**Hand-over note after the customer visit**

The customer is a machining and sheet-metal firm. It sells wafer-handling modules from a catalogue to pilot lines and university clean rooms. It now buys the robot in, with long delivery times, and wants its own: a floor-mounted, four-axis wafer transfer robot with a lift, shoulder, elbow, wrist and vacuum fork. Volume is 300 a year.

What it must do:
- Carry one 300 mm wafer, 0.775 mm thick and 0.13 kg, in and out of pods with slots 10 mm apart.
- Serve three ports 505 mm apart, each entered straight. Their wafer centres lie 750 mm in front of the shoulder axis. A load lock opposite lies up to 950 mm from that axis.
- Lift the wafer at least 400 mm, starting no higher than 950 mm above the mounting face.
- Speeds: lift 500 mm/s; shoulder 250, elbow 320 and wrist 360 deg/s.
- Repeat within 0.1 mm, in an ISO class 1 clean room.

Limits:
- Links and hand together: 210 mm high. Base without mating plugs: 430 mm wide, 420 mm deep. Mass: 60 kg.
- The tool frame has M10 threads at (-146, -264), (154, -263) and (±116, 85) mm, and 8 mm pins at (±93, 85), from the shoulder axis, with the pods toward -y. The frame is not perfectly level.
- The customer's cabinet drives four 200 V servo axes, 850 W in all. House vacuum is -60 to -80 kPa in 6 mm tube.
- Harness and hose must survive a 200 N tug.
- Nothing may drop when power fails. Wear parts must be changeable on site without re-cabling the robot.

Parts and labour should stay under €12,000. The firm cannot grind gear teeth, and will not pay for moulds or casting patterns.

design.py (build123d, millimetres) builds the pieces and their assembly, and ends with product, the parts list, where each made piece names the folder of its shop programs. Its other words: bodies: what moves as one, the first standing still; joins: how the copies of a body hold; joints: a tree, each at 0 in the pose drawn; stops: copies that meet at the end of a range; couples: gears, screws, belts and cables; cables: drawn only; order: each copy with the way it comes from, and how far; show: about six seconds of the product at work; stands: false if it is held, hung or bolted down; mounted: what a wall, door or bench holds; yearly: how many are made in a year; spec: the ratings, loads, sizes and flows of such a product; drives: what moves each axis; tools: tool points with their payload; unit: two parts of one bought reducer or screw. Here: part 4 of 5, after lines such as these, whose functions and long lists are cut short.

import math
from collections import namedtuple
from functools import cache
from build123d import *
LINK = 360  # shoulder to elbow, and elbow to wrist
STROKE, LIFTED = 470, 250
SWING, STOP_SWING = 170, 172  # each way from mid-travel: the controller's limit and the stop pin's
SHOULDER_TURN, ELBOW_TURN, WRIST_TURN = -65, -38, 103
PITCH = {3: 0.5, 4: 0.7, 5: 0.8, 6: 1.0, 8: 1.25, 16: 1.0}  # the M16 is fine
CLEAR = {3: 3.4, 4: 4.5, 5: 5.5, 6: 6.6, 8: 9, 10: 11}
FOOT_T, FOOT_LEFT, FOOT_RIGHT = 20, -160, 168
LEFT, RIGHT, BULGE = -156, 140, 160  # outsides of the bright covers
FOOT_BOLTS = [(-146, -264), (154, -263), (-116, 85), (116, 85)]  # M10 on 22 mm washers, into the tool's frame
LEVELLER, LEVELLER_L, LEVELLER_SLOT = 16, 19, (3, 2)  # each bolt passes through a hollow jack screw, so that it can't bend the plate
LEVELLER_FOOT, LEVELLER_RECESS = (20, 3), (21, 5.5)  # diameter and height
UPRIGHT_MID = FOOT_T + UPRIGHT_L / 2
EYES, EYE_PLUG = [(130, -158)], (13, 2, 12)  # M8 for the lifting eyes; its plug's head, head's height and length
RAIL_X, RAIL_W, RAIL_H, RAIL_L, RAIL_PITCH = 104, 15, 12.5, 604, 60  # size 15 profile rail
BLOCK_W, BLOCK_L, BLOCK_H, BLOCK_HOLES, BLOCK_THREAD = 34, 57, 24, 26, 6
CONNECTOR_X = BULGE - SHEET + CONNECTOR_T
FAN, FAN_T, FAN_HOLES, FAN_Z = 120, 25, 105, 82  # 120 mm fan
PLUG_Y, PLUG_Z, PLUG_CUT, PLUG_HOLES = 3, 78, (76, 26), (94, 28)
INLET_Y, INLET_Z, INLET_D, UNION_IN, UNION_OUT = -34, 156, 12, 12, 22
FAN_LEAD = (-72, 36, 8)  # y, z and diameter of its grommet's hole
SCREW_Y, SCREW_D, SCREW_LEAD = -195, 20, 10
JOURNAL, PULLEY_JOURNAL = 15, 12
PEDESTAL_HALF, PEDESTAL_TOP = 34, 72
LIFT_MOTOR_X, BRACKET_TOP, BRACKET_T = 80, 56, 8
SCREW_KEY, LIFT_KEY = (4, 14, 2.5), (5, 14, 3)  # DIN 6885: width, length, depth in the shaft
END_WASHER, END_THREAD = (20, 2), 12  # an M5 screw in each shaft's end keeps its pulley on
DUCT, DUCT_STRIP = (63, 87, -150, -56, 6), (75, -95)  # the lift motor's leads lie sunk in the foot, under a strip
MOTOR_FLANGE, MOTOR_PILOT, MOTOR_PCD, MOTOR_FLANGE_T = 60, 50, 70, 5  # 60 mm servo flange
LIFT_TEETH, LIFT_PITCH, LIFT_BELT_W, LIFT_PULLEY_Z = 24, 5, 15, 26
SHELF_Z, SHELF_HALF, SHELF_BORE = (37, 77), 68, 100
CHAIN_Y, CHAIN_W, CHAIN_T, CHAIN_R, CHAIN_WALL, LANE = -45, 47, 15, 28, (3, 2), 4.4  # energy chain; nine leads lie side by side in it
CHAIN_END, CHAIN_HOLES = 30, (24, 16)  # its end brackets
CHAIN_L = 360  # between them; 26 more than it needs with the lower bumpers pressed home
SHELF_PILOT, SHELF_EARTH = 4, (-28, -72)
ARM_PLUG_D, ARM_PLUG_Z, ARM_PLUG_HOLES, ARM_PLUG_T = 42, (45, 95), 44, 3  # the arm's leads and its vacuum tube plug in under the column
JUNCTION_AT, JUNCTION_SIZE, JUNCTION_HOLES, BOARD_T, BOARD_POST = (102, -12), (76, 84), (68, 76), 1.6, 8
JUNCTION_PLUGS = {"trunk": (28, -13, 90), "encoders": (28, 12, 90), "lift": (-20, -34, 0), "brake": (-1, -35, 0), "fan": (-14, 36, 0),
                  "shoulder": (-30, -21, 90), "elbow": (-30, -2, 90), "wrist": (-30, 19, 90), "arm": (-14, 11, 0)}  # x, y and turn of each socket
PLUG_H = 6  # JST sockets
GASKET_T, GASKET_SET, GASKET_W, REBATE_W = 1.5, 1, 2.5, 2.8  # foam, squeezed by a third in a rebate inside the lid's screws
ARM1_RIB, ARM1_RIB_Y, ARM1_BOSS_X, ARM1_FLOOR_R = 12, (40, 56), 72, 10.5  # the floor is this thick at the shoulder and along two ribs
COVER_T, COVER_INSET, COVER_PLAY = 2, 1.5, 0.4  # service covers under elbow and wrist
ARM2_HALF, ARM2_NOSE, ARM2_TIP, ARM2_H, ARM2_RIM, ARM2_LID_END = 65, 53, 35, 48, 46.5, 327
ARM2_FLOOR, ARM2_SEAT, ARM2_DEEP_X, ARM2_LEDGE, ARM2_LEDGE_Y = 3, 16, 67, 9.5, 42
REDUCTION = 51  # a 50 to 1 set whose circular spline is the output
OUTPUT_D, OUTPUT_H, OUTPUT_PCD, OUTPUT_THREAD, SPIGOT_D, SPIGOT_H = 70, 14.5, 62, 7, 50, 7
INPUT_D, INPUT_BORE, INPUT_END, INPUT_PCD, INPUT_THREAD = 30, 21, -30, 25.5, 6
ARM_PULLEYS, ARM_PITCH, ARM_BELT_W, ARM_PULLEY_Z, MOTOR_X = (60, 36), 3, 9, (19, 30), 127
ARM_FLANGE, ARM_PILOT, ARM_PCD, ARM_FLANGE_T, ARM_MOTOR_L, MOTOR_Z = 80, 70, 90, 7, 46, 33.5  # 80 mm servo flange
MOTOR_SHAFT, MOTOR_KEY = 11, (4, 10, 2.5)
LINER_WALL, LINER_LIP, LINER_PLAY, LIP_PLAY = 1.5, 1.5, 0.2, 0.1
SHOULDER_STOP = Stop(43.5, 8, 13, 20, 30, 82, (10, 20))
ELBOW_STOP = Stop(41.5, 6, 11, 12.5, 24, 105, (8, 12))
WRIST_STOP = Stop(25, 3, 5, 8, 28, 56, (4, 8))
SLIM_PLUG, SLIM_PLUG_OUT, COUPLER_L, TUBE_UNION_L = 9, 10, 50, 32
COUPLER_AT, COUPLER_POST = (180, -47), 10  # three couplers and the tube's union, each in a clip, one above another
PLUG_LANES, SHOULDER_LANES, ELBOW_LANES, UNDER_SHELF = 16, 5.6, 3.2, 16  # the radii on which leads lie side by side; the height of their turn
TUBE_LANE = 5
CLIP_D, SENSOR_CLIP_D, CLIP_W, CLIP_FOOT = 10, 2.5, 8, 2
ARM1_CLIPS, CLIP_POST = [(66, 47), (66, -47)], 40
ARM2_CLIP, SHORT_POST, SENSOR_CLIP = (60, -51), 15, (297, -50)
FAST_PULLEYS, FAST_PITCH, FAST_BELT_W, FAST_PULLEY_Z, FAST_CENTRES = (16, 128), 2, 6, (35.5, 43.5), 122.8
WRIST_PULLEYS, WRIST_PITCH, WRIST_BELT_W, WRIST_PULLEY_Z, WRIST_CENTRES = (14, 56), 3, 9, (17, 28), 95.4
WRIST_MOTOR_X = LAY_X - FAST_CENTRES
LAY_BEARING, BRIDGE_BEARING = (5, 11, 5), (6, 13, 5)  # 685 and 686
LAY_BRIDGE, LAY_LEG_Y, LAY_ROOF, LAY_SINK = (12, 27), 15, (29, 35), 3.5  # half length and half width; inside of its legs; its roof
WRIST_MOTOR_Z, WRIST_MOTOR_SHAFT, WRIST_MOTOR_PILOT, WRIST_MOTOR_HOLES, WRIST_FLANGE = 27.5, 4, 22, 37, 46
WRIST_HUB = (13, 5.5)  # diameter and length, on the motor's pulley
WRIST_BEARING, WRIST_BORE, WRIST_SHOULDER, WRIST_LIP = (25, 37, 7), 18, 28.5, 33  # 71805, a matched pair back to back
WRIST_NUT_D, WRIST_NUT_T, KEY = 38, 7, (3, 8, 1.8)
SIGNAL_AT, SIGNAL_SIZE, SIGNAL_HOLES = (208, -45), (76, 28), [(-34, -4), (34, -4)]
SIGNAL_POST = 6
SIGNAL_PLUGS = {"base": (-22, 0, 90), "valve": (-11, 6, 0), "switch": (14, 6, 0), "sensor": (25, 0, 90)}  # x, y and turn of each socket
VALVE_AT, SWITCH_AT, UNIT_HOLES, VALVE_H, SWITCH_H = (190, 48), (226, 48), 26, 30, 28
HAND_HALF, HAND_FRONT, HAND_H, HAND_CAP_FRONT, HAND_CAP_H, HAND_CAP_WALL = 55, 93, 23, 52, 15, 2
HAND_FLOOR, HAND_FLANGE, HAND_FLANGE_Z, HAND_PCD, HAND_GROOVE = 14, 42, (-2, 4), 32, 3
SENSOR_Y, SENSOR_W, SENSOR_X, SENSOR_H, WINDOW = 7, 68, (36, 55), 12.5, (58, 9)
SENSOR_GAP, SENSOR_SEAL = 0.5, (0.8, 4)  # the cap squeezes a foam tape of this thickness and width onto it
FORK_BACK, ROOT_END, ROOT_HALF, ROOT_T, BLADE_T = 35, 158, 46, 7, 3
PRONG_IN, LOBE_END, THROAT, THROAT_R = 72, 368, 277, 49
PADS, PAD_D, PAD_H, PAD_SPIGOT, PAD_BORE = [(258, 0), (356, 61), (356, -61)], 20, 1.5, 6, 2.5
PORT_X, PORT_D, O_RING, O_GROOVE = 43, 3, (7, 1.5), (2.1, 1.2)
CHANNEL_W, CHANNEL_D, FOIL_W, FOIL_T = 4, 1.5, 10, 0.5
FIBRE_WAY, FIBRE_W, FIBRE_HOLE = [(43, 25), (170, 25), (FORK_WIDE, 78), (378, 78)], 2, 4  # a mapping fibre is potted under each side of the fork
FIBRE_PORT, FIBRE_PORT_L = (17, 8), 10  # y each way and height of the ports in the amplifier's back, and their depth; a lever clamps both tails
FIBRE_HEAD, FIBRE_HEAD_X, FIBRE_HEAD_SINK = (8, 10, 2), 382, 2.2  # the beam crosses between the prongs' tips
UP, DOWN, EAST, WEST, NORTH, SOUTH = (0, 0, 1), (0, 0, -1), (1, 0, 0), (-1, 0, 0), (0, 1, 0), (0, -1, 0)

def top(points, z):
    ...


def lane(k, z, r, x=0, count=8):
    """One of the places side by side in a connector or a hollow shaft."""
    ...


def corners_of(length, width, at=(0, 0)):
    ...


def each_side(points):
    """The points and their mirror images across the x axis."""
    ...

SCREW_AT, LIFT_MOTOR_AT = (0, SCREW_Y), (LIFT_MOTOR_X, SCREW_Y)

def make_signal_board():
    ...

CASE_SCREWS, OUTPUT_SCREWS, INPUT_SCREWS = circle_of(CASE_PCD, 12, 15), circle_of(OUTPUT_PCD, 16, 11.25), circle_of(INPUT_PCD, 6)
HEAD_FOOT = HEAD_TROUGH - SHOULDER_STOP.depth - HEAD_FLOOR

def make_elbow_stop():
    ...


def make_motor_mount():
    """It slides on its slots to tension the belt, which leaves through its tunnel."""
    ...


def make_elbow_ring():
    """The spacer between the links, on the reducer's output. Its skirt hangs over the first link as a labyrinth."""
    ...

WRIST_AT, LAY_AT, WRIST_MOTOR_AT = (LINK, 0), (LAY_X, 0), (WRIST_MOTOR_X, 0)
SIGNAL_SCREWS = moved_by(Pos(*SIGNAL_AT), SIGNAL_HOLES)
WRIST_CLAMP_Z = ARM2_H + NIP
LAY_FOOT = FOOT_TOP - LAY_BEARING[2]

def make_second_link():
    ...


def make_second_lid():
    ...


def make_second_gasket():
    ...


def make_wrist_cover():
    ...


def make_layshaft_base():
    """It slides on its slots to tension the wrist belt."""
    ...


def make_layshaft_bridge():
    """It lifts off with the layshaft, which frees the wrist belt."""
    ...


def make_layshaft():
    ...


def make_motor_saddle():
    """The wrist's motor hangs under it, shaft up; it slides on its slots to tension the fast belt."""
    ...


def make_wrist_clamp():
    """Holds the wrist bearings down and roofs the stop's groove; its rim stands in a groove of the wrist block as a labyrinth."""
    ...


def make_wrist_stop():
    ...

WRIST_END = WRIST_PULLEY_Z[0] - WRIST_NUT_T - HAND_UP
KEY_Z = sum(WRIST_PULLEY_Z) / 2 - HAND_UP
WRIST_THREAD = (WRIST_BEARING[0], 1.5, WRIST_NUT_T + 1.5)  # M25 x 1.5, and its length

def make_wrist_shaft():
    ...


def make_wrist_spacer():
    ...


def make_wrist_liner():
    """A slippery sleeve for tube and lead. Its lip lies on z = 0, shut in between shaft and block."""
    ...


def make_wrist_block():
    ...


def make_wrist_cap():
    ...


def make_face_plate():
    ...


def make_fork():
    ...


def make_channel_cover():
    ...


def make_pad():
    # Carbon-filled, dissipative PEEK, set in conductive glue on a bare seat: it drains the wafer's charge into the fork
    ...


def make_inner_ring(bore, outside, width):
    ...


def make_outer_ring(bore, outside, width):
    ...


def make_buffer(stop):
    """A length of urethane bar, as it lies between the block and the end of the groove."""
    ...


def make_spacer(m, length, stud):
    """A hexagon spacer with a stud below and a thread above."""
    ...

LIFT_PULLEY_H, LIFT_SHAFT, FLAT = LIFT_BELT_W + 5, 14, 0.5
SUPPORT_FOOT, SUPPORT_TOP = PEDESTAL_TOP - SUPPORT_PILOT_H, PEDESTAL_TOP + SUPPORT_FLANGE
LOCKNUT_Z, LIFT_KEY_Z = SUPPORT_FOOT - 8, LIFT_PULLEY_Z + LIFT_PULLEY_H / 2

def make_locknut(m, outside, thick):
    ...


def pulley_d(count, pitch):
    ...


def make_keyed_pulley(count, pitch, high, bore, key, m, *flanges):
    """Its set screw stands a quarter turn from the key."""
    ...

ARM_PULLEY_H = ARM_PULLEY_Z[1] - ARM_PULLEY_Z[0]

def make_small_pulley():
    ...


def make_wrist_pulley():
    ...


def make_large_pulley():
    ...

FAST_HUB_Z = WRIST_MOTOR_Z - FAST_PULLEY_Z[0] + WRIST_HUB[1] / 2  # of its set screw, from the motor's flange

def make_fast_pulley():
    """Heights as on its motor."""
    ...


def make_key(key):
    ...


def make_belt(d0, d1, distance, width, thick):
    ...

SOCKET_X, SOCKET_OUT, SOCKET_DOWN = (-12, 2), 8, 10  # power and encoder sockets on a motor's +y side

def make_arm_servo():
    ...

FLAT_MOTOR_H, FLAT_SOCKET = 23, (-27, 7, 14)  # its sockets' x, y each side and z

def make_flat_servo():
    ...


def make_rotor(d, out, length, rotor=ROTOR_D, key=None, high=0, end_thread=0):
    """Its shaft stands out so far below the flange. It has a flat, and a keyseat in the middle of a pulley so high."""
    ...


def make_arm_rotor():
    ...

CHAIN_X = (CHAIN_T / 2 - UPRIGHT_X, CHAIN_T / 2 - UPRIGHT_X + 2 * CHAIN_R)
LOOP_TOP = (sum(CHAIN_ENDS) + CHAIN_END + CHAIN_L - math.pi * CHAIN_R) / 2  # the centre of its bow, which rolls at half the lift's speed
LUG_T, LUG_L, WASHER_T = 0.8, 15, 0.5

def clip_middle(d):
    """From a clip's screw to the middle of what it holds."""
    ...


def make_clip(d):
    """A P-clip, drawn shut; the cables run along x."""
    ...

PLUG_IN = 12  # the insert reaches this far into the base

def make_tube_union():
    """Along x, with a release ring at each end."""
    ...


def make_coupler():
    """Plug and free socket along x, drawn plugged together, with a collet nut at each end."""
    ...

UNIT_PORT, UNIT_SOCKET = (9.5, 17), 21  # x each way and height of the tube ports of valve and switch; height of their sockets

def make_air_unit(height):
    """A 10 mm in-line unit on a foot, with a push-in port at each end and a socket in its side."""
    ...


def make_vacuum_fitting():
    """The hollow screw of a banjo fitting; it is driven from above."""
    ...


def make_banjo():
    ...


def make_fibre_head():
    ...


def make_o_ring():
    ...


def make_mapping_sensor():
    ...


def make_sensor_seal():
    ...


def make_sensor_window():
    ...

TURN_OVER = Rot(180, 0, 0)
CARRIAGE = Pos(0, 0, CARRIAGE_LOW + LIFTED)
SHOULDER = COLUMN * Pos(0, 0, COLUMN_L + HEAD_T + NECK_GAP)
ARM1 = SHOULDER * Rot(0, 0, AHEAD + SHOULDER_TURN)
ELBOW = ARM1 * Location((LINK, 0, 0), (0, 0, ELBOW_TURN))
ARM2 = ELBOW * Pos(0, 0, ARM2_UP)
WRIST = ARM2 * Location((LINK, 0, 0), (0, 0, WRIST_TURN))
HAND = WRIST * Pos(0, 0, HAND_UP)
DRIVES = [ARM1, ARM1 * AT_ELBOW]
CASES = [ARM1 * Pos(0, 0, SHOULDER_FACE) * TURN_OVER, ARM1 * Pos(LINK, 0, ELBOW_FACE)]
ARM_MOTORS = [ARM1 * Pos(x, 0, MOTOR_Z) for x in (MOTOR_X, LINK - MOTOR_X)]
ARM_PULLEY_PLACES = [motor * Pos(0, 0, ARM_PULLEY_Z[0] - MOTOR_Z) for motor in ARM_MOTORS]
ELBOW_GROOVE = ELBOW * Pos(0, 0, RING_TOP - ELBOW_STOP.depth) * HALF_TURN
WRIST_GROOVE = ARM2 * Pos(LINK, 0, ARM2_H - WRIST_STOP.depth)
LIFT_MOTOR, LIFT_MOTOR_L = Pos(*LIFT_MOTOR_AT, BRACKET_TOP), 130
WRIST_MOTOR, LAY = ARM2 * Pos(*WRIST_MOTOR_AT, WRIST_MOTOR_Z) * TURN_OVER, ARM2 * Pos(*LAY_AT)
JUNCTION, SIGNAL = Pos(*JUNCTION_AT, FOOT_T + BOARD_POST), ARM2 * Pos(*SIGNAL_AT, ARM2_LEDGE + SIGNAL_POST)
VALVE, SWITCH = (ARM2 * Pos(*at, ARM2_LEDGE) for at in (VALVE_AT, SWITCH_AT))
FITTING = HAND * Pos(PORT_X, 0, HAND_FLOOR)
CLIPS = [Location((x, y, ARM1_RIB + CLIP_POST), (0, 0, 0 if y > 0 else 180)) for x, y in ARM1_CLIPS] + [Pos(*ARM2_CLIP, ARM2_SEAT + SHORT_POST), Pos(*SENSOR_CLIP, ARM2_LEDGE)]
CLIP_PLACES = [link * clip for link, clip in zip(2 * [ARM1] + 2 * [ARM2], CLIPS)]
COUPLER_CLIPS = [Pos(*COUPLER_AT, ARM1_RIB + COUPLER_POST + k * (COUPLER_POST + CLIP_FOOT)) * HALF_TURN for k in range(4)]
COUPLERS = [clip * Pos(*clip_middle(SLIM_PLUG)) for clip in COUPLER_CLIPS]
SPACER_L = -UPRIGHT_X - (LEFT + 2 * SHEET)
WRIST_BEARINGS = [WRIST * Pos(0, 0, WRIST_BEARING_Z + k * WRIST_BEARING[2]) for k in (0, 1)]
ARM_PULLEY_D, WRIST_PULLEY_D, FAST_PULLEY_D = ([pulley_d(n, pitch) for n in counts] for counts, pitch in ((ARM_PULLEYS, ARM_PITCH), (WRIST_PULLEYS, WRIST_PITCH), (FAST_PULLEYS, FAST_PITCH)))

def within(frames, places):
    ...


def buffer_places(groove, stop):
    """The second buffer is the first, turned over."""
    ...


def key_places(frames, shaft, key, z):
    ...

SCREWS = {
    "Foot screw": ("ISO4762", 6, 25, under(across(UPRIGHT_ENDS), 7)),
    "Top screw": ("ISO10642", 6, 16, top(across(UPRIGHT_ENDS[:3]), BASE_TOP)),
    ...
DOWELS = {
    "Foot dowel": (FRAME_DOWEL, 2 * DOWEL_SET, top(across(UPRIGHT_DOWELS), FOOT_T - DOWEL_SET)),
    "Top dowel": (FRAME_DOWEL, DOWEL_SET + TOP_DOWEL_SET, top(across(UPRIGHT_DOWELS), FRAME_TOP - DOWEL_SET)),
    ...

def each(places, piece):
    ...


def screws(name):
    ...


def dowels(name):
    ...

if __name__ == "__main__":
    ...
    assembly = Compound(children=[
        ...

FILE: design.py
        *each(within(DRIVES, [Pos(0, 0, ARM_PULLEY_Z[0] + 1)]), make_belt(*ARM_PULLEY_D, MOTOR_X, ARM_BELT_W, 1.3)),  # Arm belt
        *each(ARM_PULLEY_PLACES, make_keyed_pulley(ARM_PULLEYS[1], ARM_PITCH, ARM_PULLEY_H, MOTOR_SHAFT, MOTOR_KEY, 4)),  # Arm pulley
        *each(key_places(ARM_PULLEY_PLACES, MOTOR_SHAFT, MOTOR_KEY, ARM_PULLEY_H / 2), make_key(MOTOR_KEY)),  # Motor key
        *each(within(DRIVES, [Pos(MOTOR_X, 0)]), make_motor_mount()),  # Motor mount
        ARM_MOTORS[0] * make_arm_servo(),  # Shoulder motor-1
        ARM_MOTORS[0] * make_arm_rotor(),  # Shoulder rotor-1
        ARM_MOTORS[1] * make_arm_servo(),  # Elbow motor-1
        ARM_MOTORS[1] * make_arm_rotor(),  # Elbow rotor-1
        *each(within(ARM1, top(ARM1_CLIPS, ARM1_RIB)), make_spacer(3, CLIP_POST, 6)),  # Clip post
        ARM2 * Pos(*ARM2_CLIP, ARM2_SEAT) * make_spacer(3, SHORT_POST, 6),  # Short clip post-1
        *each(CLIP_PLACES[:3], make_clip(CLIP_D)),  # Cable clip
        CLIP_PLACES[3] * make_clip(SENSOR_CLIP_D),  # Sensor clip-1
        *each([ARM1 * clip * Pos(0, 0, -COUPLER_POST) for clip in COUPLER_CLIPS], make_spacer(3, COUPLER_POST, 6)),  # Coupler post
        *each(within(ARM1, COUPLER_CLIPS), make_clip(SLIM_PLUG)),  # Coupler clip
        ARM1 * COUPLERS[0] * make_coupler(),  # Power coupler-1
        ARM1 * COUPLERS[1] * make_tube_union(),  # Tube union-1
        ARM1 * COUPLERS[2] * make_coupler(),  # Signal coupler-1
        ARM1 * COUPLERS[3] * make_coupler(),  # Encoder coupler-1
        ELBOW * make_elbow_ring(),  # Elbow ring-1
        ELBOW_GROOVE * Pos(0, 0, ELBOW_STOP.depth - LIP_PLAY) * TURN_OVER * make_elbow_stop(),  # Elbow stop-1
        *each(buffer_places(ELBOW_GROOVE, ELBOW_STOP), make_buffer(ELBOW_STOP)),  # Elbow buffer
        ARM2 * make_second_link(),  # Second link-1
        ARM2 * Pos(0, 0, ARM2_RIM - GASKET_SET) * make_second_gasket(),  # Second gasket-1
        ARM2 * Pos(0, 0, ARM2_RIM) * make_second_lid(),  # Second lid-1
        ARM2 * make_wrist_cover(),  # Wrist cover-1
        ARM2 * Pos(*WRIST_MOTOR_AT) * make_motor_saddle(),  # Motor saddle-1
        WRIST_MOTOR * make_flat_servo(),  # Wrist motor-1
        WRIST_MOTOR * make_rotor(WRIST_MOTOR_SHAFT, FAST_PULLEY_Z[1] - WRIST_MOTOR_Z, FLAT_MOTOR_H),  # Wrist rotor-1
        WRIST_MOTOR * make_fast_pulley(),  # Fast pulley-1
        ARM2 * Pos(*WRIST_MOTOR_AT, FAST_PULLEY_Z[0] + 1) * make_belt(*FAST_PULLEY_D, FAST_CENTRES, FAST_BELT_W, 0.8),  # Fast belt-1
        LAY * make_large_pulley(),  # Large pulley-1
        LAY * make_layshaft_base(),  # Layshaft base-1
        LAY * make_layshaft_bridge(),  # Layshaft bridge-1
        LAY * make_layshaft(),  # Layshaft-1
        LAY * Pos(0, 0, LAY_FOOT) * make_inner_ring(*LAY_BEARING),  # Lay bearing inner-1
        LAY * Pos(0, 0, LAY_FOOT) * make_outer_ring(*LAY_BEARING),  # Lay bearing outer-1
        LAY * Pos(0, 0, LAY_ROOF[0]) * make_inner_ring(*BRIDGE_BEARING),  # Bridge bearing inner-1
        LAY * Pos(0, 0, LAY_ROOF[0]) * make_outer_ring(*BRIDGE_BEARING),  # Bridge bearing outer-1
        LAY * make_small_pulley(),  # Small pulley-1
        LAY * Pos(0, 0, WRIST_PULLEY_Z[0] + 1) * make_belt(*WRIST_PULLEY_D, WRIST_CENTRES, WRIST_BELT_W, 1.3),  # Wrist belt-1
        WRIST_GROOVE * make_wrist_stop(),  # Wrist stop-1
        *each(buffer_places(WRIST_GROOVE, WRIST_STOP), make_buffer(WRIST_STOP)),  # Wrist buffer

        ARM2 * Pos(LINK, 0, WRIST_CLAMP_Z) * make_wrist_clamp(),  # Wrist clamp-1
        *each(WRIST_BEARINGS, make_inner_ring(*WRIST_BEARING)),  # Wrist bearing inner
        *each(WRIST_BEARINGS, make_outer_ring(*WRIST_BEARING)),  # Wrist bearing outer
        SIGNAL * make_signal_board(),  # Signal board-1
        *each(within(ARM2, top(SIGNAL_SCREWS, ARM2_LEDGE)), make_spacer(3, SIGNAL_POST, 5)),  # Signal spacer
        VALVE * make_air_unit(VALVE_H),  # Vacuum valve-1
        SWITCH * make_air_unit(SWITCH_H),  # Pressure switch-1
        HAND * make_wrist_shaft(),  # Wrist shaft-1
        WRIST * Pos(0, 0, WRIST_PULLEY_Z[1]) * make_wrist_spacer(),  # Wrist spacer-1
        HAND * Pos(WRIST_BEARING[0] / 2 - KEY[2], 0, KEY_Z) * make_key(KEY),  # Key-1
        WRIST * make_wrist_pulley(),  # Wrist pulley-1
        HAND * Pos(0, 0, WRIST_END) * make_locknut(WRIST_BEARING[0], WRIST_NUT_D, WRIST_NUT_T),  # Wrist locknut-1
        HAND * Pos(0, 0, HAND_FLANGE_Z[1] - LINER_LIP) * make_wrist_liner(),  # Wrist liner-1
        HAND * make_wrist_block(),  # Wrist block-1
        HAND * make_wrist_cap(),  # Wrist cap-1
        HAND * Location(Plane.YZ.offset(HAND_FRONT)) * make_face_plate(),  # Face plate-1
        HAND * Pos(0, 0, HAND_H) * make_mapping_sensor(),  # Mapping sensor-1
        HAND * Pos(0, 0, HAND_H) * make_sensor_window(),  # Sensor window-1
        HAND * Pos(0, 0, HAND_H) * make_sensor_seal(),  # Sensor seal-1
        FITTING * make_vacuum_fitting(),  # Vacuum fitting-1
        FITTING * make_banjo(),  # Banjo-1
        HAND * Pos(PORT_X, 0, ROOT_T - O_GROOVE[1] / 2) * make_o_ring(),  # O-ring-1
        HAND * make_fork(),  # Fork-1
        HAND * make_channel_cover(),  # Channel cover-1
        *each(within(HAND, top(PADS, BLADE_T)), make_pad()),  # Pad
        *each(within(HAND, top(each_side([(FIBRE_HEAD_X, PRONG_IN + FIBRE_HEAD[1] / 2)]), FIBRE_HEAD_SINK)), make_fibre_head()),  # Fibre head
        *dowels("Foot dowel"),  # Foot dowel
        *dowels("Top dowel"),  # Top dowel
        *dowels("Pedestal dowel"),  # Pedestal dowel
        *dowels("Bracket dowel"),  # Bracket dowel
        *dowels("Column dowel"),  # Column dowel
        *dowels("Neck dowel"),  # Neck dowel
        *dowels("Liner dowel"),  # Liner dowel
        *dowels("Ring dowel"),  # Ring dowel
        *dowels("Shoulder stop pin"),  # Shoulder stop pin
        *dowels("Elbow stop pin"),  # Elbow stop pin
        *dowels("Wrist stop pin"),  # Wrist stop pin
        *dowels("Bridge dowel"),  # Bridge dowel
        *dowels("Hand dowel"),  # Hand dowel
        *screws("Foot screw"),  # Foot screw
        *screws("Top screw"),  # Top screw
        *screws("Rail screw"),  # Rail screw
        *screws("Stop screw"),  # Stop screw
        *screws("Pedestal screw"),  # Pedestal screw
        *screws("Support screw"),  # Support screw
        *screws("Bracket screw"),  # Bracket screw
        *screws("Lift motor screw"),  # Lift motor screw
        *screws("Set screw"),  # Set screw
        *screws("End screw"),  # End screw
        *screws("Arm set screw"),  # Arm set screw
        *screws("Wrist set screw"),  # Wrist set screw
        *screws("Earth screw"),  # Earth screw
        *screws("Link earth screw"),  # Link earth screw
        *screws("Clip screw"),  # Clip screw
        *screws("Cap screw"),  # Cap screw
        *screws("Plate screw"),  # Plate screw
        *screws("Block top screw"),  # Block top screw
        *screws("Front screw"),  # Front screw
        *screws("Lug screw"),  # Lug screw
        *screws("Side screw"),  # Side screw
        *screws("Flange screw"),  # Flange screw
        *screws("Panel screw"),  # Panel screw
        *screws("Skirt screw"),  # Skirt screw
        *screws("Gusset screw"),  # Gusset screw
        *screws("Fan screw"),  # Fan screw
        *screws("Socket screw"),  # Socket screw
        *screws("Anchor screw"),  # Anchor screw
        *screws("Strip screw"),  # Strip screw
        *screws("Chain screw"),  # Chain screw
        *screws("Connector screw"),  # Connector screw
        *screws("Board screw"),  # Board screw
        *screws("Guide screw"),  # Guide screw
        *screws("Shelf screw"),  # Shelf screw
        *screws("Nut bracket screw"),  # Nut bracket screw
        *screws("Nut screw"),  # Nut screw
        *screws("Column screw"),  # Column screw
        *screws("Head screw"),  # Head screw
        *screws("Shoulder screw"),  # Shoulder screw
        *screws("Neck screw"),  # Neck screw
        *screws("Case screw"),  # Case screw
        *screws("Pulley screw"),  # Pulley screw
        *screws("Motor screw"),  # Motor screw
        *screws("Mount screw"),  # Mount screw
        *screws("Lid screw"),  # Lid screw
        *screws("Small lid screw"),  # Small lid screw
        *screws("Service screw"),  # Service screw
        *screws("Elbow screw"),  # Elbow screw
        *screws("Bridge screw"),  # Bridge screw
        *screws("Ledge screw"),  # Ledge screw
        *screws("Wrist motor screw"),  # Wrist motor screw
        *screws("Unit screw"),  # Unit screw
        *screws("Wrist clamp screw"),  # Wrist clamp screw
        *screws("Hand screw"),  # Hand screw
        *screws("Fork screw"),  # Fork screw
        *screws("Wrist cap screw"),  # Wrist cap screw
        *screws("Sensor screw"),  # Sensor screw
        *screws("Face screw"),  # Face screw
    ])


# ================================================================ cables and tubes
GROUND = Location()
BEND = 3.3  # a cable's least radius, in diameters
INSIDE_X, FLOOR_RUN, DUCT_RUN = CONNECTOR_X - PLUG_IN, FOOT_T + 4, FOOT_T - DUCT[4] / 2
LUG_Z = WASHER_T + 2.4
EARTH_Z, ARM_SOCKET_Y, ARM_SOCKET_Z = FOOT_T + LUG_Z, ARM_FLANGE / 2 + SOCKET_OUT, MOTOR_Z + ARM_MOTOR_L - SOCKET_DOWN
ELBOW_COIL, COIL_PITCH = (36, 29.5), 4.3  # radius and lowest height
TUBE_COIL, SENSOR_COIL = (26, 26), (23, 34)  # in the hand: radius, and the height at which each begins


def spot(frame, *point):
    return (frame * Pos(*point)).position


def way(frame, *direction):
    return [round(v, 6) for v in spot(frame, *direction) - frame.position]


def lead(d, finish, *legs):
    """A cable along legs (body, frame, corners), bent round each corner at more than three diameters."""
    corners = [(body, spot(frame, *p)) for body, frame, points in legs for p in points]
    through = []
    for k, (body, here) in enumerate(corners):
        ways = [(b[1] - a[1]).normalized() for a, b in zip(corners[max(k - 1, 0):k + 1], corners[max(k, 1):k + 2])]
        turn = math.radians(ways[0].get_angle(ways[-1]))
        if turn < 0.05:
            through.append([body, list(here), list(ways[0])])
        else:
            back = BEND * d * math.tan(turn / 2)
            through += [[body, list(here - ways[0] * back), list(ways[0])], [body, list(here + ways[1] * back), list(ways[1])]]
    return {"d": d, "finish": finish, "through": through}


def joined(*parts):
    return {**parts[0], "through": [point for part in parts for point in part["through"]]}


def service_coil(d, body, frame, riser, heading, radius, end, z0, z1):
    """Up a joint's axis, out along a heading, and round to an end angle; the coil winds and unwinds as the joint turns."""
    sense = math.copysign(1, end - heading)
    ahead = Vector(EAST).rotate(Axis.Z, heading)
    aside, level = Vector(0, 0, sense).cross(ahead), Vector(*riser) + ahead * BEND * d
    lead_out = (radius ** 2 - level.length ** 2) / (2 * (radius + level.dot(aside)))
    centre = level + aside * lead_out
    first = heading + sense * centre.get_angle(ahead)
    points = [(Vector(*riser, z0 - BEND * d), Vector(UP)), (level + (0, 0, z0), ahead), (centre + ahead * lead_out + (0, 0, z0), aside)]
    steps = math.ceil(abs(end - first) / 45)
    for k in range(steps + 1):
        out = Vector(EAST).rotate(Axis.Z, first + (end - first) * k / steps)
        points.append((out * radius + (0, 0, z0 + (z1 - z0) * k / steps), Vector(0, 0, sense).cross(out)))
    return {"through": [[body, list(spot(frame, *p)), way(frame, *along)] for p, along in points]}


def plug(board, plugs, name, rise=0):
    return tuple(spot(board, *plugs[name][:2], BOARD_T + PLUG_H + rise))


def chain_y(k):
    """Lanes 0 to 7 go on into the arm; the carriage's earth lies before them."""
    return CHAIN_Y + (k - 3) * LANE


def from_socket(k):
    y = PLUG_Y - 7 + 7 * k
    return [(INSIDE_X, y, PLUG_Z), (118, y, PLUG_Z), (85, chain_y(k), 58), (55, chain_y(k), 58)]


def from_board(name, k):
    up = plug(JUNCTION, JUNCTION_PLUGS, name, 16)
    return [plug(JUNCTION, JUNCTION_PLUGS, name), up, (48, chain_y(k), up[2])]


def trunk(name):
    x, y, z = plug(JUNCTION, JUNCTION_PLUGS, name)
    return lead(5, SIGNAL_LEAD, ("base", GROUND, [(INSIDE_X, y, PLUG_Z - 8), (x, y, PLUG_Z - 8), (x, y, z)]))


def over_the_bow(d, finish, y, source, target):
    x0, x1 = CHAIN_X
    fixed = lead(d, finish, ("base", GROUND, [*source, (x0, y, LOOP_TOP)]))
    fixed["through"] += [["base", [x0 + CHAIN_R, y, LOOP_TOP + CHAIN_R], list(EAST)], ["base", [x1, y, LOOP_TOP], list(DOWN)]]
    return joined(fixed, lead(d, finish, ("carriage", CARRIAGE, [(x1, y, SHELF_Z[1]), *target])))


def chain_links(k):
    y, (x0, x1) = CHAIN_Y + k * (CHAIN_W - CHAIN_T) / 2, CHAIN_X
    return over_the_bow(CHAIN_T, "black plastic", y, [(x0, y, UPRIGHT_MID + CHAIN_END / 2)], [(x1, y, (sum(SHELF_Z) + CHAIN_END) / 2)])


def through_chain(d, finish, k, source, *target):
    """From its source along the foot, and in the energy chain to the carriage; it is tied to the comb of each bracket."""
    y, (x0, x1) = chain_y(k), CHAIN_X
    return over_the_bow(d, finish, y, [*source, (22, y, FLOOR_RUN), (x0, y, FLOOR_RUN)], [(x1, y, UNDER_SHELF), *target])


def to_connector(d, finish, k, source):
    return through_chain(d, finish, k, source, lane(k, UNDER_SHELF, PLUG_LANES), lane(k, ARM_PLUG_Z[0], PLUG_LANES))


def up_the_column(d, finish, k, *onward):
    """From the arm's connector through the shoulder; it twists over the column's whole length."""
    x, y, z = lane(k, ARM_PLUG_Z[1], PLUG_LANES)
    return joined(lead(d, finish, ("carriage", CARRIAGE, [(x, y, z), (x, y, z + 25)])),
                  lead(d, finish, ("first link", ARM1, [lane(k, HEAD_FOOT - 20, SHOULDER_LANES), *onward])))


def in_clip(clip, k):
    """One of the four places in a cable clip: a point before it and a point behind it."""
    (x, y, z), (dy, dz) = spot(CLIPS[clip], *clip_middle(CLIP_D)), corners_of(4.1, 4.1)[k]
    return [(x - 18, y + dy, z + dz), (x + 15, y + dy, z + dz)]


def to_motor(finish, k, x):
    """The elbow's two leads pass under the shoulder's plugs."""
    held, y, z = in_clip(0, (1, 3, 0, 2)[k]), 72 + 4.2 * (k % 2), ARM_SOCKET_Z
    run = [(94, y, z)] if k < 2 else [(94, y, z - 10), (150, y, z - 10), (190, y, z)]
    return up_the_column(4, finish, k, lane(k, held[0][2], SHOULDER_LANES), held[0], (77, *held[1][1:]), *run, (x, y, z), (x, ARM_SOCKET_Y + SLIM_PLUG_OUT, z))


def coupler_end(k, side):
    """Where lead k leaves its coupler on that side, and a point straight on from there."""
    (x, y, z), half = COUPLERS[k - 4].position, (TUBE_UNION_L if k == TUBE_LANE else COUPLER_L) / 2
    return [(x + side * half, y, z), (x + side * (COUPLER_L / 2 + 12), y, z)]


def to_coupler(finish, k):
    held = in_clip(1, (0, 2, 1, 3)[k - 4])
    return up_the_column(4, finish, k, lane(k, held[0][2], SHOULDER_LANES), *held, *coupler_end(k, -1)[::-1])


def through_elbow(finish, k, *onward):
    """From its coupler to its clip it has 0.6 m to twist in, with a service coil in the second link."""
    j, (radius, lowest) = k - 4, ELBOW_COIL
    (dy, dz), plugged = corners_of(4.1, 8)[j], coupler_end(k, 1)
    y, low, level = plugged[0][1] + dy, 5 + 4.1 * (j % 2), lowest + COIL_PITCH * (3 - j)
    upper = lead(4, finish, ("first link", ARM1, [*plugged, (274, y, 44 + dz), (308, y + 7, low), lane(j, low, ELBOW_LANES, LINK, 4), lane(j, ARM_PULLEY_Z[1], ELBOW_LANES, LINK, 4)]))
    coil = service_coil(4, "second link", ARM2, lane(j, 0, ELBOW_LANES, 0, 4)[:2], -90, radius, 270, level, level)
    return joined(upper, coil, lead(4, finish, ("second link", ARM2, [*in_clip(2, 3 - j), *onward])))


def link_earth(body, frame, at, floor, *source):
    """From the earth pin of a motor's plug to the link's own earth screw."""
    x, y, z = at[0] + LUG_L, at[1], floor + LUG_Z
    return lead(3, EARTH_WIRE, (body, frame, [*source, (x + 18, y, z), (x, y, z)]))


def to_fan(finish, side):
    """One of its two wires, from the fan's frame through the grommet to its pin on the junction board."""
    (x, y, z), (out, height), apart = plug(JUNCTION, JUNCTION_PLUGS, "fan"), FAN_LEAD[:2], 1.1 * side
    leaves, run, over = height + 5 + 3 * side, FLOOR_RUN + 6 + apart, z + 14 - apart
    return lead(1.4, finish, ("base", GROUND, [(LEFT - 14, -math.sqrt((FAN / 2) ** 2 - (FAN_Z - leaves) ** 2), leaves), (LEFT - 14, out, height + apart), (-125, out, height + apart), (-100, -10, run),
                                               (45, y + apart, run), (62, y + apart, over), (x - side, y + apart, over), (x - side, y, z)]))


def through_wrist(d, finish, side, source, coil, z, *target):
    """Under the pulley, up the wrist's shaft, and a turn and a half round the room in the hand."""
    low, (radius, z0) = COVER_T + 1 + d / 2, coil
    return joined(lead(d, finish, ("second link", ARM2, [*source, (334, side * 26, low), (LINK, 0, low), (LINK, 0, WRIST_PULLEY_Z[1])])),
                  service_coil(d, "hand", HAND, (0, side * 2.5), side * 320, radius, -side * 270, z0, z),
                  lead(d, finish, ("hand", HAND, [(x, y, z) for x, y in ((12, side * radius), *target)])))


def fibre(side):
    """An optical fibre, potted in the fork alone. Its tail loops into the amplifier under the cap; unclamped, it comes away with the fork."""
    (riser, apart), (port, height), loop, low = FIBRE_WAY[0], FIBRE_PORT, SENSOR_X[0] - 9, HAND_H - 2
    tail = [(SENSOR_X[0] + FIBRE_PORT_L, port, HAND_H + height), (loop, port, HAND_H + height), (loop, port + 2, low), (riser, apart, low)]
    return lead(1, FIBRE, ("hand", HAND, [(x, side * y, z) for x, y, z in tail + [(x, y, CHANNEL_D / 2) for x, y in FIBRE_WAY]]))


def from_lift_motor(d, finish, x, z, *onward):
    x, y = LIFT_MOTOR_X + x, SCREW_Y + MOTOR_FLANGE / 2 + SOCKET_OUT
    return lead(d, finish, ("base", GROUND, [(x, y, z), (x, y + 3.5 * d, z), (x, y + 3.5 * d, DUCT_RUN), *onward]))


def lift_to_board(d, finish, x, z, name):
    up = plug(JUNCTION, JUNCTION_PLUGS, name, 18)
    return from_lift_motor(d, finish, x, z, *[(LIFT_MOTOR_X + x, -73, level) for level in (DUCT_RUN, up[2])], up, plug(JUNCTION, JUNCTION_PLUGS, name))


def on_signal(name, z=None):
    return (SIGNAL_AT[0] + SIGNAL_PLUGS[name][0], SIGNAL_AT[1] + SIGNAL_PLUGS[name][1], z or ARM2_LEDGE + SIGNAL_POST + BOARD_T + PLUG_H)


def to_air_unit(name, at):
    z = ARM2_LEDGE + UNIT_SOCKET
    return lead(2, SIGNAL_LEAD, ("second link", ARM2, [on_signal(name), on_signal(name, z), (at[0], at[1] - 25, z), (at[0], at[1] - 9, z)]))


POWER_LEAD, ENCODER_LEAD, SIGNAL_LEAD, EARTH_WIRE, TUBE, FIBRE = "orange plastic", "black plastic", "grey plastic", "green plastic", "blue plastic", "clear"
LIFT_SOCKET_Z, AIR_Z, AIR_Y = BRACKET_TOP + LIFT_MOTOR_L - SOCKET_DOWN, ARM2_LEDGE + UNIT_PORT[1], VALVE_AT[1]
WRIST_SOCKETS = [[(WRIST_MOTOR_X + FLAT_SOCKET[0] - back, side * FLAT_SOCKET[1], WRIST_MOTOR_Z - FLAT_SOCKET[2]) for back in (22, 0)] for side in (1, -1)]
ELBOW_PLUG_X, WRIST_PLUG = LINK - MOTOR_X + SOCKET_X[0], (WRIST_SOCKETS[0][1][0] + 1.6, FLAT_SOCKET[1] + 5, WRIST_SOCKETS[0][1][2])
SHELF_LUG = (SHELF_EARTH[0] - LUG_L, SHELF_EARTH[1], SHELF_Z[0] - LUG_Z)
SENSOR_HELD = tuple(spot(CLIPS[3], *clip_middle(SENSOR_CLIP_D)))[1:]


# ================================================================ product
def n(name, first=1, last=None):
    """Names of copies: first to last, or all that a table of screws or dowels holds."""
    table = SCREWS.get(name) or DOWELS.get(name)
    last = last or (len(table[-1]) if table and first == 1 else first)
    return [f"{name}-{k}" for k in range(first, last + 1)]


def all_of(*names):
    return [copy for name in names for copy in n(name)]


def put(copies, source=UP, travel=40):
    return {"put": copies if isinstance(copies, list) else [copies], "from": list(source), "travel": travel}


def group(name, *steps):
    return {"group": name, "steps": list(steps)}


def start(*copies):
    return {"put": list(copies)}


def rings(name, k):
    return [f"{name} inner-{k}", f"{name} outer-{k}"]


def made(material, finish, *names, **words):
    return {name: {"folder": name.lower().replace(" ", "_"), "material": material, "finish": finish, **words} for name in names}


def bought(what, finish, grams, *threads, material="steel"):
    return {"bought": what, "finish": finish, "material": material, "grams": grams, **({"threads": list(threads)} if threads else {})}


def thread(d, a, b, male=False, pitch=None):
    return {"male": male, "d": d, "pitch": pitch or PITCH[d], "from": list(a), "to": list(b)}


def spacer(m, length, stud):
    return bought(f"hexagon spacer M{m} x {length}, male and female", "steel", round(0.02 * m * m * length / 2 + 0.5, 1), thread(m, (0, 0, 0), (0, 0, -stud), True), thread(m, (0, 0, length), (0, 0, length - min(length - 1, 9))))


def keyed_pulley(kind, count, pitch, high, bore, m, grams):
    return bought(f"flanged timing pulley {kind}, {count} teeth, bore {bore} with keyway", "aluminium", grams, thread(m, (0, -pulley_d(count, pitch) / 2, high / 2), (0, -bore / 2, high / 2)), material="aluminium")


def parallel_key(key):
    return bought(f"parallel key DIN 6885 A {key[0]} x {key[0]} x {key[1]}", "steel", round(0.007 * key[0] ** 2 * key[1], 1))


def buffer(stop):
    length = math.radians(stop.groove - stop.block) * stop.radius + stop.width / 2
    return bought(f"urethane bar 95 Shore A, {stop.buffer[0]} x {stop.buffer[1]}, cut to {round(length)}", "#c98a2b plastic", round(0.0012 * math.prod(stop.buffer) * length, 1), material="TPU")


def hinge(name, on, frame, at=(0, 0), turn=None):
    joint = {"name": name, "type": "hinge", "on": on, "moves": name, "at": list(spot(frame, *at)), "axis": list(UP)}
    return joint if turn is None else {**joint, "moves": {"shoulder": "first link", "elbow": "second link", "wrist": "hand"}[name], "range": [-SWING - turn, SWING - turn]}


def drive_bodies(joint, k):
    return {f"{joint} input": [f"Wave generator-{k}", f"Reducer pulley-{k}", f"Liner bearing outer-{k}", *n("Pulley screw", 6 * k - 5, 6 * k)],
            f"{joint} rotor": [f"{joint.title()} rotor-1", f"Arm pulley-{k}", f"Motor key-{k}", f"Arm set screw-{k}"]}


def drive_joints(joint, k):
    return [hinge(f"{joint} input", "first link", CASES[k - 1]), hinge(f"{joint} rotor", "first link", ARM_MOTORS[k - 1])]


def drive_couples(joint, k, sense):
    return [{"follows": f"{joint} input", "drive": joint, "ratio": sense * REDUCTION, "between": [f"Wave generator-{k}", f"Reducer output-{k}"], "unit": True},
            {"follows": f"{joint} rotor", "drive": f"{joint} input", "between": [f"Arm pulley-{k}", f"Reducer pulley-{k}"], "belt": f"Arm belt-{k}"}]


def reducer(k):
    return start(f"Reducer case-{k}", f"Reducer output-{k}", f"Wave generator-{k}")


def belt(copy):
    """An endless belt goes over the flanges while its drive is slid slack; the screws of the slide follow it."""
    return {"put": [copy], "in_place": "wound"}


def motor_steps(joint, k):
    name = joint.title()
    return [group(f"{joint} motor", start(f"{name} motor-1", f"{name} rotor-1"), put(f"Motor key-{k}", way(ARM1, *EAST), 10), put(f"Arm pulley-{k}", DOWN, 20), put(f"Arm set screw-{k}", way(ARM1, *SOUTH), 15),
                  put(f"Motor mount-{k}", DOWN), put(n("Motor screw", 4 * k - 3, 4 * k), UP, 60)),
            put(f"@{joint} motor", UP, 90), belt(f"Arm belt-{k}"), put(n("Mount screw", 4 * k - 3, 4 * k), UP, 90)]


def mouth_steps(k, source):
    return [group(f"liner mouth {k}", start(f"Liner mouth-{k}"), put(rings("Liner bearing", k), [-v for v in source])), put(f"@liner mouth {k}", source, 70)]


def coupler_steps(coupler, k):
    return [put(f"Coupler post-{k}", UP, 80), group(f"coupler {k}", start(f"Coupler clip-{k}"), put(coupler, way(ARM1, *EAST))), put(f"@coupler {k}", UP, 80)]


def reach(x, y, lift, seconds):
    """A move that puts the wrist over x, y with the fork pointing at the pods."""
    half = math.degrees(math.acos(math.hypot(x, y) / (2 * LINK)))
    bearing = math.degrees(math.atan2(x, -y))
    turns = {"shoulder": bearing + half - SHOULDER_TURN, "elbow": -2 * half - ELBOW_TURN, "wrist": half - bearing - WRIST_TURN}
    return {"move": {"lift": lift, **{joint: round(turn, 1) for joint, turn in turns.items()}}, "seconds": seconds}


PORT_PITCH = 505  # load ports
ALUMINIUM, STAINLESS = "aluminium 6061-T6", "stainless steel 304"
BLACK = "#1c1c20 paint"
LIFT_SERVO = "AC servo motor 400 W 200 V, 1.27 N m, with 24 V brake and absolute encoder"
# The links are too shallow for stock servos. The arm's three motors are built to order, and the lengths drawn are the limits of that order.
ARM_SERVO = "flat AC servo motor 200 W 200 V, 0.64 N m, with absolute encoder and two keyed 9 mm plugs"
WRIST_SERVO = "flat AC servo motor 50 W 200 V, 0.13 N m, with absolute encoder"
BALL_SCREW, SUPPORT = "ground ball screw 20 x 10 with flange nut", "screw support bearing unit FK15, angular-contact pair"
REDUCER = "strain wave reducer, size 20, 50 to 1, sealed hollow-shaft unit with crossed-roller bearing, 33 N m rated, 73 peak"
SENSOR, BANJO = "fibre amplifier for wafer mapping 24 V 1 W, with display window", "banjo push-in fitting M5 with hexagon socket, for 3 mm tube"
ENERGY_CHAIN = f"energy chain {CHAIN_T} x {CHAIN_W}, radius {CHAIN_R}, {CHAIN_L} long, with end brackets and tie combs"
WRIST_PAIR = "angular-contact ball bearing 71805, one of a matched pair"
COUPLER_COPIES = all_of("Power coupler", "Tube union", "Signal coupler", "Encoder coupler")

product = {
    "name": "Four-axis wafer transfer robot",
    "yearly": 300,
    "pieces": {
        **made(ALUMINIUM, BLACK, "Foot plate", threads=[thread(LEVELLER, (x, y, FOOT_T), (x, y, LEVELLER_RECESS[1])) for x, y in FOOT_BOLTS]),
        **made("alloy steel 42CrMo4", "zinc steel", "Levelling screw", threads=[thread(LEVELLER, (0, 0, LEVELLER_L), (0, 0, LEVELLER_RECESS[1] - 0.5), True)]),
        **made(ALUMINIUM, BLACK, "Upright", "Top plate", "Column", "Column head", "Neck", "First link", "Second link", "Elbow cover", "Wrist cover"),
        **made(ALUMINIUM, "aluminium", "Screw cap", "Stop bracket", "Cover block", "Cover lug", "Screw pedestal", "Motor bracket", "Loop anchor", "Clamp strip", "Carriage", "Column shelf", "Nut bracket", "Motor mount",
               "Elbow ring", "Layshaft base", "Layshaft bridge", "Motor saddle", "Wrist clamp", "Wrist block", "Wrist cap", "Face plate", "Fork", "Channel cover"),
        **made(STAINLESS, "stainless steel", "Column plate", "Rear cover", "Connector panel", "Right cover", "Corner guard", "Chain trough", "First lid", "Second lid"),
        **made("steel DC01", BLACK, "Left cover", "Front panel"),
        **made("stainless steel 303", "stainless steel", "Wrist shaft", "Wrist spacer"),
        **made("alloy steel 42CrMo4", "blackened steel", "Shoulder stop", "Elbow stop", "Wrist stop"),
        **made("case-hardening steel 16MnCr5", "steel", "Layshaft"),
        **made("acetal (POM)", "white plastic", "Cable liner", "Liner mouth"),
        **made("PTFE", "white plastic", "Wrist liner"),
        **made("PEEK ESD", "black plastic", "Pad"),
        **made("foam", "black rubber", "First gasket", "Second gasket"),
        **made("FR4", "green plastic", "Junction board", "Signal board"),
        **{name: {"bought": f"{standard} M{m}x{length}", "finish": "blackened steel" if name in ("Head screw", "Top screw") else "stainless steel"} for name, (standard, m, length, _) in SCREWS.items()},
        **{name: bought(f"hardened dowel pin ISO 8734, {round(d)} m6 x {length}", "steel", round(0.0062 * d * d * length, 1)) if "stop" in name else {"bought": f"ISO2338 {d}x{length}"} for name, (d, length, _) in DOWELS.items()},
        **{f"{name} {ring}": {"bought": f"BEARING {size}"} for name, size in (("Lay bearing", 685), ("Bridge bearing", 686), ("Top bearing", 6902), ("Liner bearing", 6805)) for ring in ("inner", "outer")},
        "Wrist bearing inner": bought(WRIST_PAIR, "steel", 9),
        "Wrist bearing outer": bought(WRIST_PAIR, "steel", 12),
        "Clinch nut": {"bought": "CLINCH M4", "material": "hardened stainless steel", "finish": "stainless steel"},  # type SP, which is made for stainless sheet
        "O-ring": {"bought": f"ORING {O_RING[0]}x{O_RING[1]}", "material": "rubber FKM"},
        "Cover spacer": spacer(4, SPACER_L, 8),
        "Junction spacer": spacer(3, BOARD_POST, 6),
        "Signal spacer": spacer(3, SIGNAL_POST, 5),
        "Clip post": spacer(3, CLIP_POST, 6),
        "Short clip post": spacer(3, SHORT_POST, 6),
        "Coupler post": spacer(3, COUPLER_POST, 6),
        "Coupler clip": bought(f"nylon cable P-clip {SLIM_PLUG} mm", "white plastic", 0.6, material="PA6"),
        "Cable clip": bought(f"nylon cable P-clip {CLIP_D} mm", "white plastic", 0.6, material="PA6"),
        "Sensor clip": bought(f"nylon cable P-clip {SENSOR_CLIP_D} mm", "white plastic", 0.3, material="PA6"),
        "Lift motor": bought(LIFT_SERVO, "black paint", 1400),
        "Lift rotor": bought(LIFT_SERVO, "steel", 300, thread(5, (0, 0, LIFT_PULLEY_Z - BRACKET_TOP), (0, 0, LIFT_PULLEY_Z - BRACKET_TOP + END_THREAD))),
        **{f"{joint} {name}": bought(ARM_SERVO, finish, grams) for joint in ("Shoulder", "Elbow") for name, finish, grams in (("motor", "black paint", 760), ("rotor", "steel", 210))},
        "Wrist motor": bought(WRIST_SERVO, "black paint", 130),
        "Wrist rotor": bought(WRIST_SERVO, "steel", 40),
        "Ball screw": bought(BALL_SCREW, "steel", 1350, thread(JOURNAL, (0, 0, LIFT_PULLEY_Z + LIFT_PULLEY_H), (0, 0, SUPPORT_FOOT + 2), True, 1),
                             thread(5, (0, 0, LIFT_PULLEY_Z), (0, 0, LIFT_PULLEY_Z + END_THREAD))),
        "Ball nut": bought(BALL_SCREW, "steel", 340),
        "Support housing": bought(SUPPORT, "blackened steel", 300),
        "Support sleeve": bought(SUPPORT, "steel", 70),
        "Screw locknut": bought("self-locking bearing nut M15 x 1", "blackened steel", 18, thread(JOURNAL, (0, 0, 0), (0, 0, SUPPORT_FOOT - LOCKNUT_Z), pitch=1)),
        "Wrist locknut": bought("self-locking bearing nut M25 x 1.5", "blackened steel", 28, thread(WRIST_THREAD[0], (0, 0, 0), (0, 0, WRIST_NUT_T), pitch=WRIST_THREAD[1])),
        "Rail": bought(f"profile guide rail size 15, {RAIL_L} long", "steel", 730),
        "Guide block": bought("linear guide ball block size 15, preloaded", "steel", 150, *(thread(4, (x, BLOCK_H, z), (x, BLOCK_H - BLOCK_THREAD, z)) for x, z in corners_of(BLOCK_HOLES, BLOCK_HOLES))),
        "Reducer case": bought(REDUCER, "steel", 690),
        "Reducer output": bought(REDUCER, "steel", 450, *(thread(3, (x, y, OUTPUT_H), (x, y, OUTPUT_H - OUTPUT_THREAD)) for x, y in OUTPUT_SCREWS)),
        "Wave generator": bought(REDUCER, "steel", 240, *(thread(3, (x, y, INPUT_END), (x, y, INPUT_END + INPUT_THREAD)) for x, y in INPUT_SCREWS)),
        "Screw pulley": keyed_pulley("5M", LIFT_TEETH, LIFT_PITCH, LIFT_PULLEY_H, PULLEY_JOURNAL, 5, 55),
        "Motor pulley": keyed_pulley("5M", LIFT_TEETH, LIFT_PITCH, LIFT_PULLEY_H, LIFT_SHAFT, 5, 55),
        "Arm pulley": keyed_pulley("3GT", ARM_PULLEYS[1], ARM_PITCH, ARM_PULLEY_H, MOTOR_SHAFT, 4, 23),
        "Reducer pulley": bought(f"flanged timing pulley 3GT, {ARM_PULLEYS[0]} teeth, with hub, bored and drilled to order", "aluminium", 65, material="aluminium"),
        "Fast pulley": bought(f"flanged timing pulley 2GT, {FAST_PULLEYS[0]} teeth, bore {WRIST_MOTOR_SHAFT}, with hub", "aluminium", 3,
                              thread(3, (0, -WRIST_HUB[0] / 2, FAST_HUB_Z), (0, -WRIST_MOTOR_SHAFT / 2, FAST_HUB_Z)), material="aluminium"),
        "Large pulley": bought(f"flanged timing pulley 2GT, {FAST_PULLEYS[1]} teeth, bore {LAY_BEARING[0]} H7", "aluminium", 87, material="aluminium"),
        "Small pulley": bought(f"flanged timing pulley 3GT, {WRIST_PULLEYS[0]} teeth, bore {BRIDGE_BEARING[0]} H7", "aluminium", 3, material="aluminium"),
        "Wrist pulley": bought(f"flanged timing pulley 3GT, {WRIST_PULLEYS[1]} teeth, bore {WRIST_BEARING[0]} with keyway", "aluminium", 50, material="aluminium"),
        "Lift belt": bought(f"timing belt 280-5M-{LIFT_BELT_W}", "black rubber", 16, material="TPU"),
        "Arm belt": bought(f"timing belt 399-3GT-{ARM_BELT_W}", "black rubber", 9, material="TPU"),
        "Fast belt": bought(f"timing belt 400-2GT-{FAST_BELT_W}", "black rubber", 3, material="TPU"),
        "Wrist belt": bought(f"timing belt 300-3GT-{WRIST_BELT_W}", "black rubber", 7, material="TPU"),
        **{name: parallel_key(key) for name, key in (("Key", KEY), ("Screw key", SCREW_KEY), ("Lift key", LIFT_KEY), ("Motor key", MOTOR_KEY))},
        **{f"{joint} buffer": buffer(stop) for joint, stop in (("Shoulder", SHOULDER_STOP), ("Elbow", ELBOW_STOP), ("Wrist", WRIST_STOP))},
        "End washer": bought(f"shaft end washer {CLEAR[5]} x {END_WASHER[0]} x {END_WASHER[1]}", "steel", 4.6),

        "Eye plug": bought("slotted screw plug M8", "black plastic", 1, thread(8, (0, 0, 0), (0, 0, -EYE_PLUG[2]), True), material="PA6"),
        **{f"Chain {end} end": bought(ENERGY_CHAIN, "black plastic", 7, material="PA6-GF30") for end in ("fixed", "moving")},
        "Arm connector": bought("hybrid circular flange connector with plug, 40 contacts 250 V 10 A and one 4 mm vacuum contact", "aluminium", 130, material="aluminium"),
        "Bumper": bought("solid urethane bumper 95 Shore A, 16 x 13 with M4 stud", "#c98a2b plastic", 3, thread(4, (0, 0, 0), (0, 0, -5.5), True), material="TPU"),
        "Fan": bought("axial fan 120 x 25, 24 V 3 W", "black plastic", 160, material="PBT-GF30 V0"),
        "Fan guard": bought("wire finger guard for a 120 mm fan", "blackened steel", 45),
        "Earth terminal": bought("ring terminal M4 for 2.5 mm2", "steel", 1, material="copper"),
        "Toothed washer": bought("toothed lock washer DIN 6797 A 4.3", "steel", 0.1),
        "Grommet": bought("rubber grommet 4 x 8", "black rubber", 0.5, material="rubber"),
        "Harness socket": bought("bulkhead connector, 33 contacts 250 V 10 A, with locking lever", "aluminium", 190, material="aluminium"),
        "Vacuum inlet": bought("bulkhead push-in union for 6 mm tube, M12 x 1", "chrome", 22, thread(INLET_D, (0, 0, 0), (0, 0, -UNION_IN), True, 1), material="brass"),
        "Tube union": bought("straight push-in union for 4 mm tube", "white plastic", 3, material="PBT-GF30"),
        **{f"{name} coupler": bought(f"keyed push-pull cable connector pair, {SLIM_PLUG} mm, {contacts}", "chrome", 18, material="brass")
           for name, contacts in (("Power", "4 contacts 250 V 5 A"), ("Encoder", "5 contacts 50 V 2 A"), ("Signal", "7 contacts 50 V 2 A"))},
        "Inlet nut": bought("thin nut M12 x 1", "chrome", 4, thread(INLET_D, (0, 0, 0), (0, 0, 4), pitch=1), material="brass"),
        "Vacuum filter": bought("in-line vacuum filter, 6 mm stem to 4 mm tube", "white plastic", 8, material="PP"),
        "Vacuum valve": bought("3/2 solenoid vacuum valve 24 V 1 W, normally open, for 4 mm tube", "white plastic", 25, material="PBT-GF30"),
        "Pressure switch": bought("in-line vacuum switch 24 V 0.5 W, 0 to -100 kPa, from 4 to 3 mm tube", "grey plastic", 15, material="PBT-GF30"),
        "Vacuum fitting": bought(BANJO, "chrome", 2, thread(5, (0, 0, 0), (0, 0, -4), True), material="brass"),
        "Banjo": bought(BANJO, "chrome", 3, material="brass"),
        "Fibre head": bought("flat side-view head of a through-beam fibre pair", "black plastic", 0.3, material="PC"),
        "Mapping sensor": bought(SENSOR, "aluminium", 35, material="aluminium"),
        "Sensor window": bought(SENSOR, "#2a3048 plastic", 1, material="acrylic"),
        "Sensor seal": bought(f"self-adhesive closed-cell foam tape {SENSOR_SEAL[1]} x {SENSOR_SEAL[0]}", "grey rubber", 0.1, material="foam"),
    },
    "bodies": {
        "base": ["Foot plate-1"],
        "lift screw": all_of("Ball screw", "Support sleeve", "Screw locknut", "Top bearing inner", "Screw pulley", "Screw key") + ["Set screw-1", "End washer-1", "End screw-1"],
        "lift rotor": ["Lift rotor-1", "Motor pulley-1", "Lift key-1", "Set screw-2", "End washer-2", "End screw-2"],
        "carriage": all_of("Carriage", "Nut bracket", "Ball nut", "Column shelf", "Chain moving end", "Arm connector", "Column", "Column head", "Reducer output", "Cable liner", "Liner mouth", "Liner bearing inner", "Shoulder stop",
                           "Column dowel", "Guide screw", "Shelf screw", "Nut bracket screw", "Nut screw", "Connector screw", "Column screw", "Head screw", "Shoulder screw")
        + n("Guide block", 1, 4) + n("Shoulder buffer", 1, 2) + n("Chain screw", 5, 8) + ["Liner dowel-1", "Toothed washer-2", "Earth terminal-2", "Earth screw-2"],
        "first link": all_of("First link", "Neck", "First gasket", "First lid", "Elbow cover", "Shoulder motor", "Elbow motor", "Shoulder stop pin", "Elbow stop pin", "Neck screw", "Case screw", "Motor screw", "Mount screw", "Small lid screw")
        + n("Reducer case", 1, 2) + n("Motor mount", 1, 2) + n("Arm belt", 1, 2) + n("Lid screw", 1, 10) + n("Service screw", 1, 4)
        + n("Coupler post", 1, 4) + n("Coupler clip", 1, 4) + COUPLER_COPIES + n("Clip post", 1, 2) + n("Cable clip", 1, 2) + n("Clip screw", 1, 2) + ["Clip screw-5", "Neck dowel-1", "Toothed washer-3", "Earth terminal-3", "Link earth screw-1"],
        **drive_bodies("shoulder", 1),
        **drive_bodies("elbow", 2),
        "second link": all_of("Second link", "Elbow ring", "Elbow stop", "Second gasket", "Second lid", "Wrist cover", "Layshaft base", "Layshaft bridge", "Lay bearing outer", "Bridge bearing outer", "Motor saddle",
                              "Wrist motor", "Fast belt", "Wrist belt", "Wrist clamp", "Wrist stop", "Signal board", "Vacuum valve", "Pressure switch",
                              "Ring dowel", "Bridge dowel", "Elbow screw", "Bridge screw", "Ledge screw", "Wrist motor screw", "Unit screw", "Wrist clamp screw")
        + ["Reducer output-2", "Cable liner-2"] + n("Elbow buffer", 1, 2) + n("Wrist buffer", 1, 2) + n("Wrist bearing outer", 1, 2)
        + n("Signal spacer", 1, 2) + n("Board screw", 5, 6) + n("Lid screw", 11, 19) + n("Service screw", 5, 8)
        + n("Clip screw", 3, 4) + ["Liner mouth-2", "Liner bearing inner-2", "Liner dowel-2", "Short clip post-1", "Cable clip-3", "Sensor clip-1", "Toothed washer-4", "Earth terminal-4", "Link earth screw-2"],
        "wrist layshaft": all_of("Layshaft", "Large pulley", "Small pulley", "Lay bearing inner", "Bridge bearing inner"),
        "wrist rotor": all_of("Wrist rotor", "Fast pulley", "Wrist set screw"),
        "hand": all_of("Wrist block", "Wrist shaft", "Wrist spacer", "Key", "Wrist pulley", "Wrist locknut", "Wrist liner", "Wrist cap", "Face plate", "Mapping sensor", "Sensor window", "Sensor seal", "Vacuum fitting", "Banjo", "O-ring",
                       "Fork", "Channel cover", "Wrist stop pin", "Hand dowel", "Hand screw", "Fork screw", "Wrist cap screw", "Sensor screw", "Face screw")
        + n("Pad", 1, 3) + n("Fibre head", 1, 2) + n("Wrist bearing inner", 1, 2),
    },
    "joins": [[a, b, "press"] for a, b in [
        *((nut, "Rear cover-1") for nut in n("Clinch nut", 1, 10)), *((nut, "Connector panel-1") for nut in n("Clinch nut", 11, 14)),
        *((nut, "Left cover-1") for nut in n("Clinch nut", 15, 17)), *((nut, "Front panel-1") for nut in n("Clinch nut", 18, 19)),
        *((pin, "Foot plate-1") for pin in n("Pedestal dowel")), *((pin, f"Upright-{k // 2 + 1}") for end in ("Foot", "Top") for k, pin in enumerate(n(f"{end} dowel"))),
        *((pin, "Layshaft base-1") for pin in n("Bridge dowel")), *((pin, "Wrist block-1") for pin in all_of("Hand dowel", "Wrist stop pin")),
        ("Ring dowel-1", "Elbow ring-1"), ("Shoulder stop pin-1", "Neck-1"), ("Elbow stop pin-1", "First link-1"), ("Top bearing inner-1", "Ball screw-1"),
        *((pin, f"Upright-{k // 2 + 1}") for k, pin in enumerate(n("Bracket dowel"))), ("Column dowel-1", "Column shelf-1"), ("Column dowel-2", "Column-1"), ("Neck dowel-1", "Neck-1"),
        ("Liner dowel-1", "Column head-1"), ("Liner dowel-2", "Elbow ring-1"), *((f"{piece}-{k}", f"Liner mouth-{k}") for piece in ("Cable liner", "Liner bearing inner") for k in (1, 2)),
        *((piece, "Layshaft-1") for piece in all_of("Large pulley", "Small pulley", "Lay bearing inner", "Bridge bearing inner")),
        ("Vacuum filter-1", "Vacuum inlet-1")]]  # the filter's stem is held by the union's push-in collet
    + [[piece, "Fork-1", "glue"] for piece in n("Pad", 1, 3) + n("Fibre head", 1, 2) + ["Channel cover-1"]] + [[f"{link} gasket-1", f"{link} link-1", "glue"] for link in ("First", "Second")]
    + [[coupler, f"Coupler clip-{k}", "clamp"] for k, coupler in enumerate(COUPLER_COPIES, 1)] + [["Sensor seal-1", "Mapping sensor-1", "glue"]]
    + [[piece, "Column head-1", "glue"] for piece in n("Shoulder buffer", 1, 2)],  # their groove has no roof: each is bonded by its far end
    "joints": [
        {"name": "lift", "type": "slide", "on": "base", "moves": "carriage", "at": list(CARRIAGE.position), "axis": list(UP), "range": [-LIFTED, STROKE - LIFTED]},
        hinge("shoulder", "carriage", SHOULDER, turn=SHOULDER_TURN),
        hinge("elbow", "first link", ELBOW, turn=ELBOW_TURN),
        hinge("wrist", "second link", HAND, turn=WRIST_TURN),
        hinge("lift screw", "base", Pos(0, 0, PEDESTAL_TOP), SCREW_AT),
        hinge("lift rotor", "base", LIFT_MOTOR),
        *drive_joints("shoulder", 1),
        *drive_joints("elbow", 2),
        hinge("wrist layshaft", "second link", ARM2, LAY_AT),
        hinge("wrist rotor", "second link", WRIST_MOTOR),
    ],
    "stops": [{"joint": "lift", "at": -LIFTED, "between": ["Carriage-1", "Bumper-1"]}, {"joint": "lift", "at": STROKE - LIFTED, "between": ["Carriage-1", "Bumper-3"]}],
    "couples": [
        {"follows": "lift screw", "drive": "lift", "ratio": -360 / SCREW_LEAD, "between": ["Ball screw-1", "Ball nut-1"], "unit": True},
        {"follows": "lift rotor", "drive": "lift screw", "between": ["Motor pulley-1", "Screw pulley-1"], "belt": "Lift belt-1"},
        *drive_couples("shoulder", 1, -1),  # its output stands still, and its case turns
        *drive_couples("elbow", 2, 1),
        {"follows": "wrist layshaft", "drive": "wrist", "between": ["Small pulley-1", "Wrist pulley-1"], "belt": "Wrist belt-1"},
        {"follows": "wrist rotor", "drive": "wrist layshaft", "between": ["Fast pulley-1", "Large pulley-1"], "belt": "Fast belt-1"},
    ],
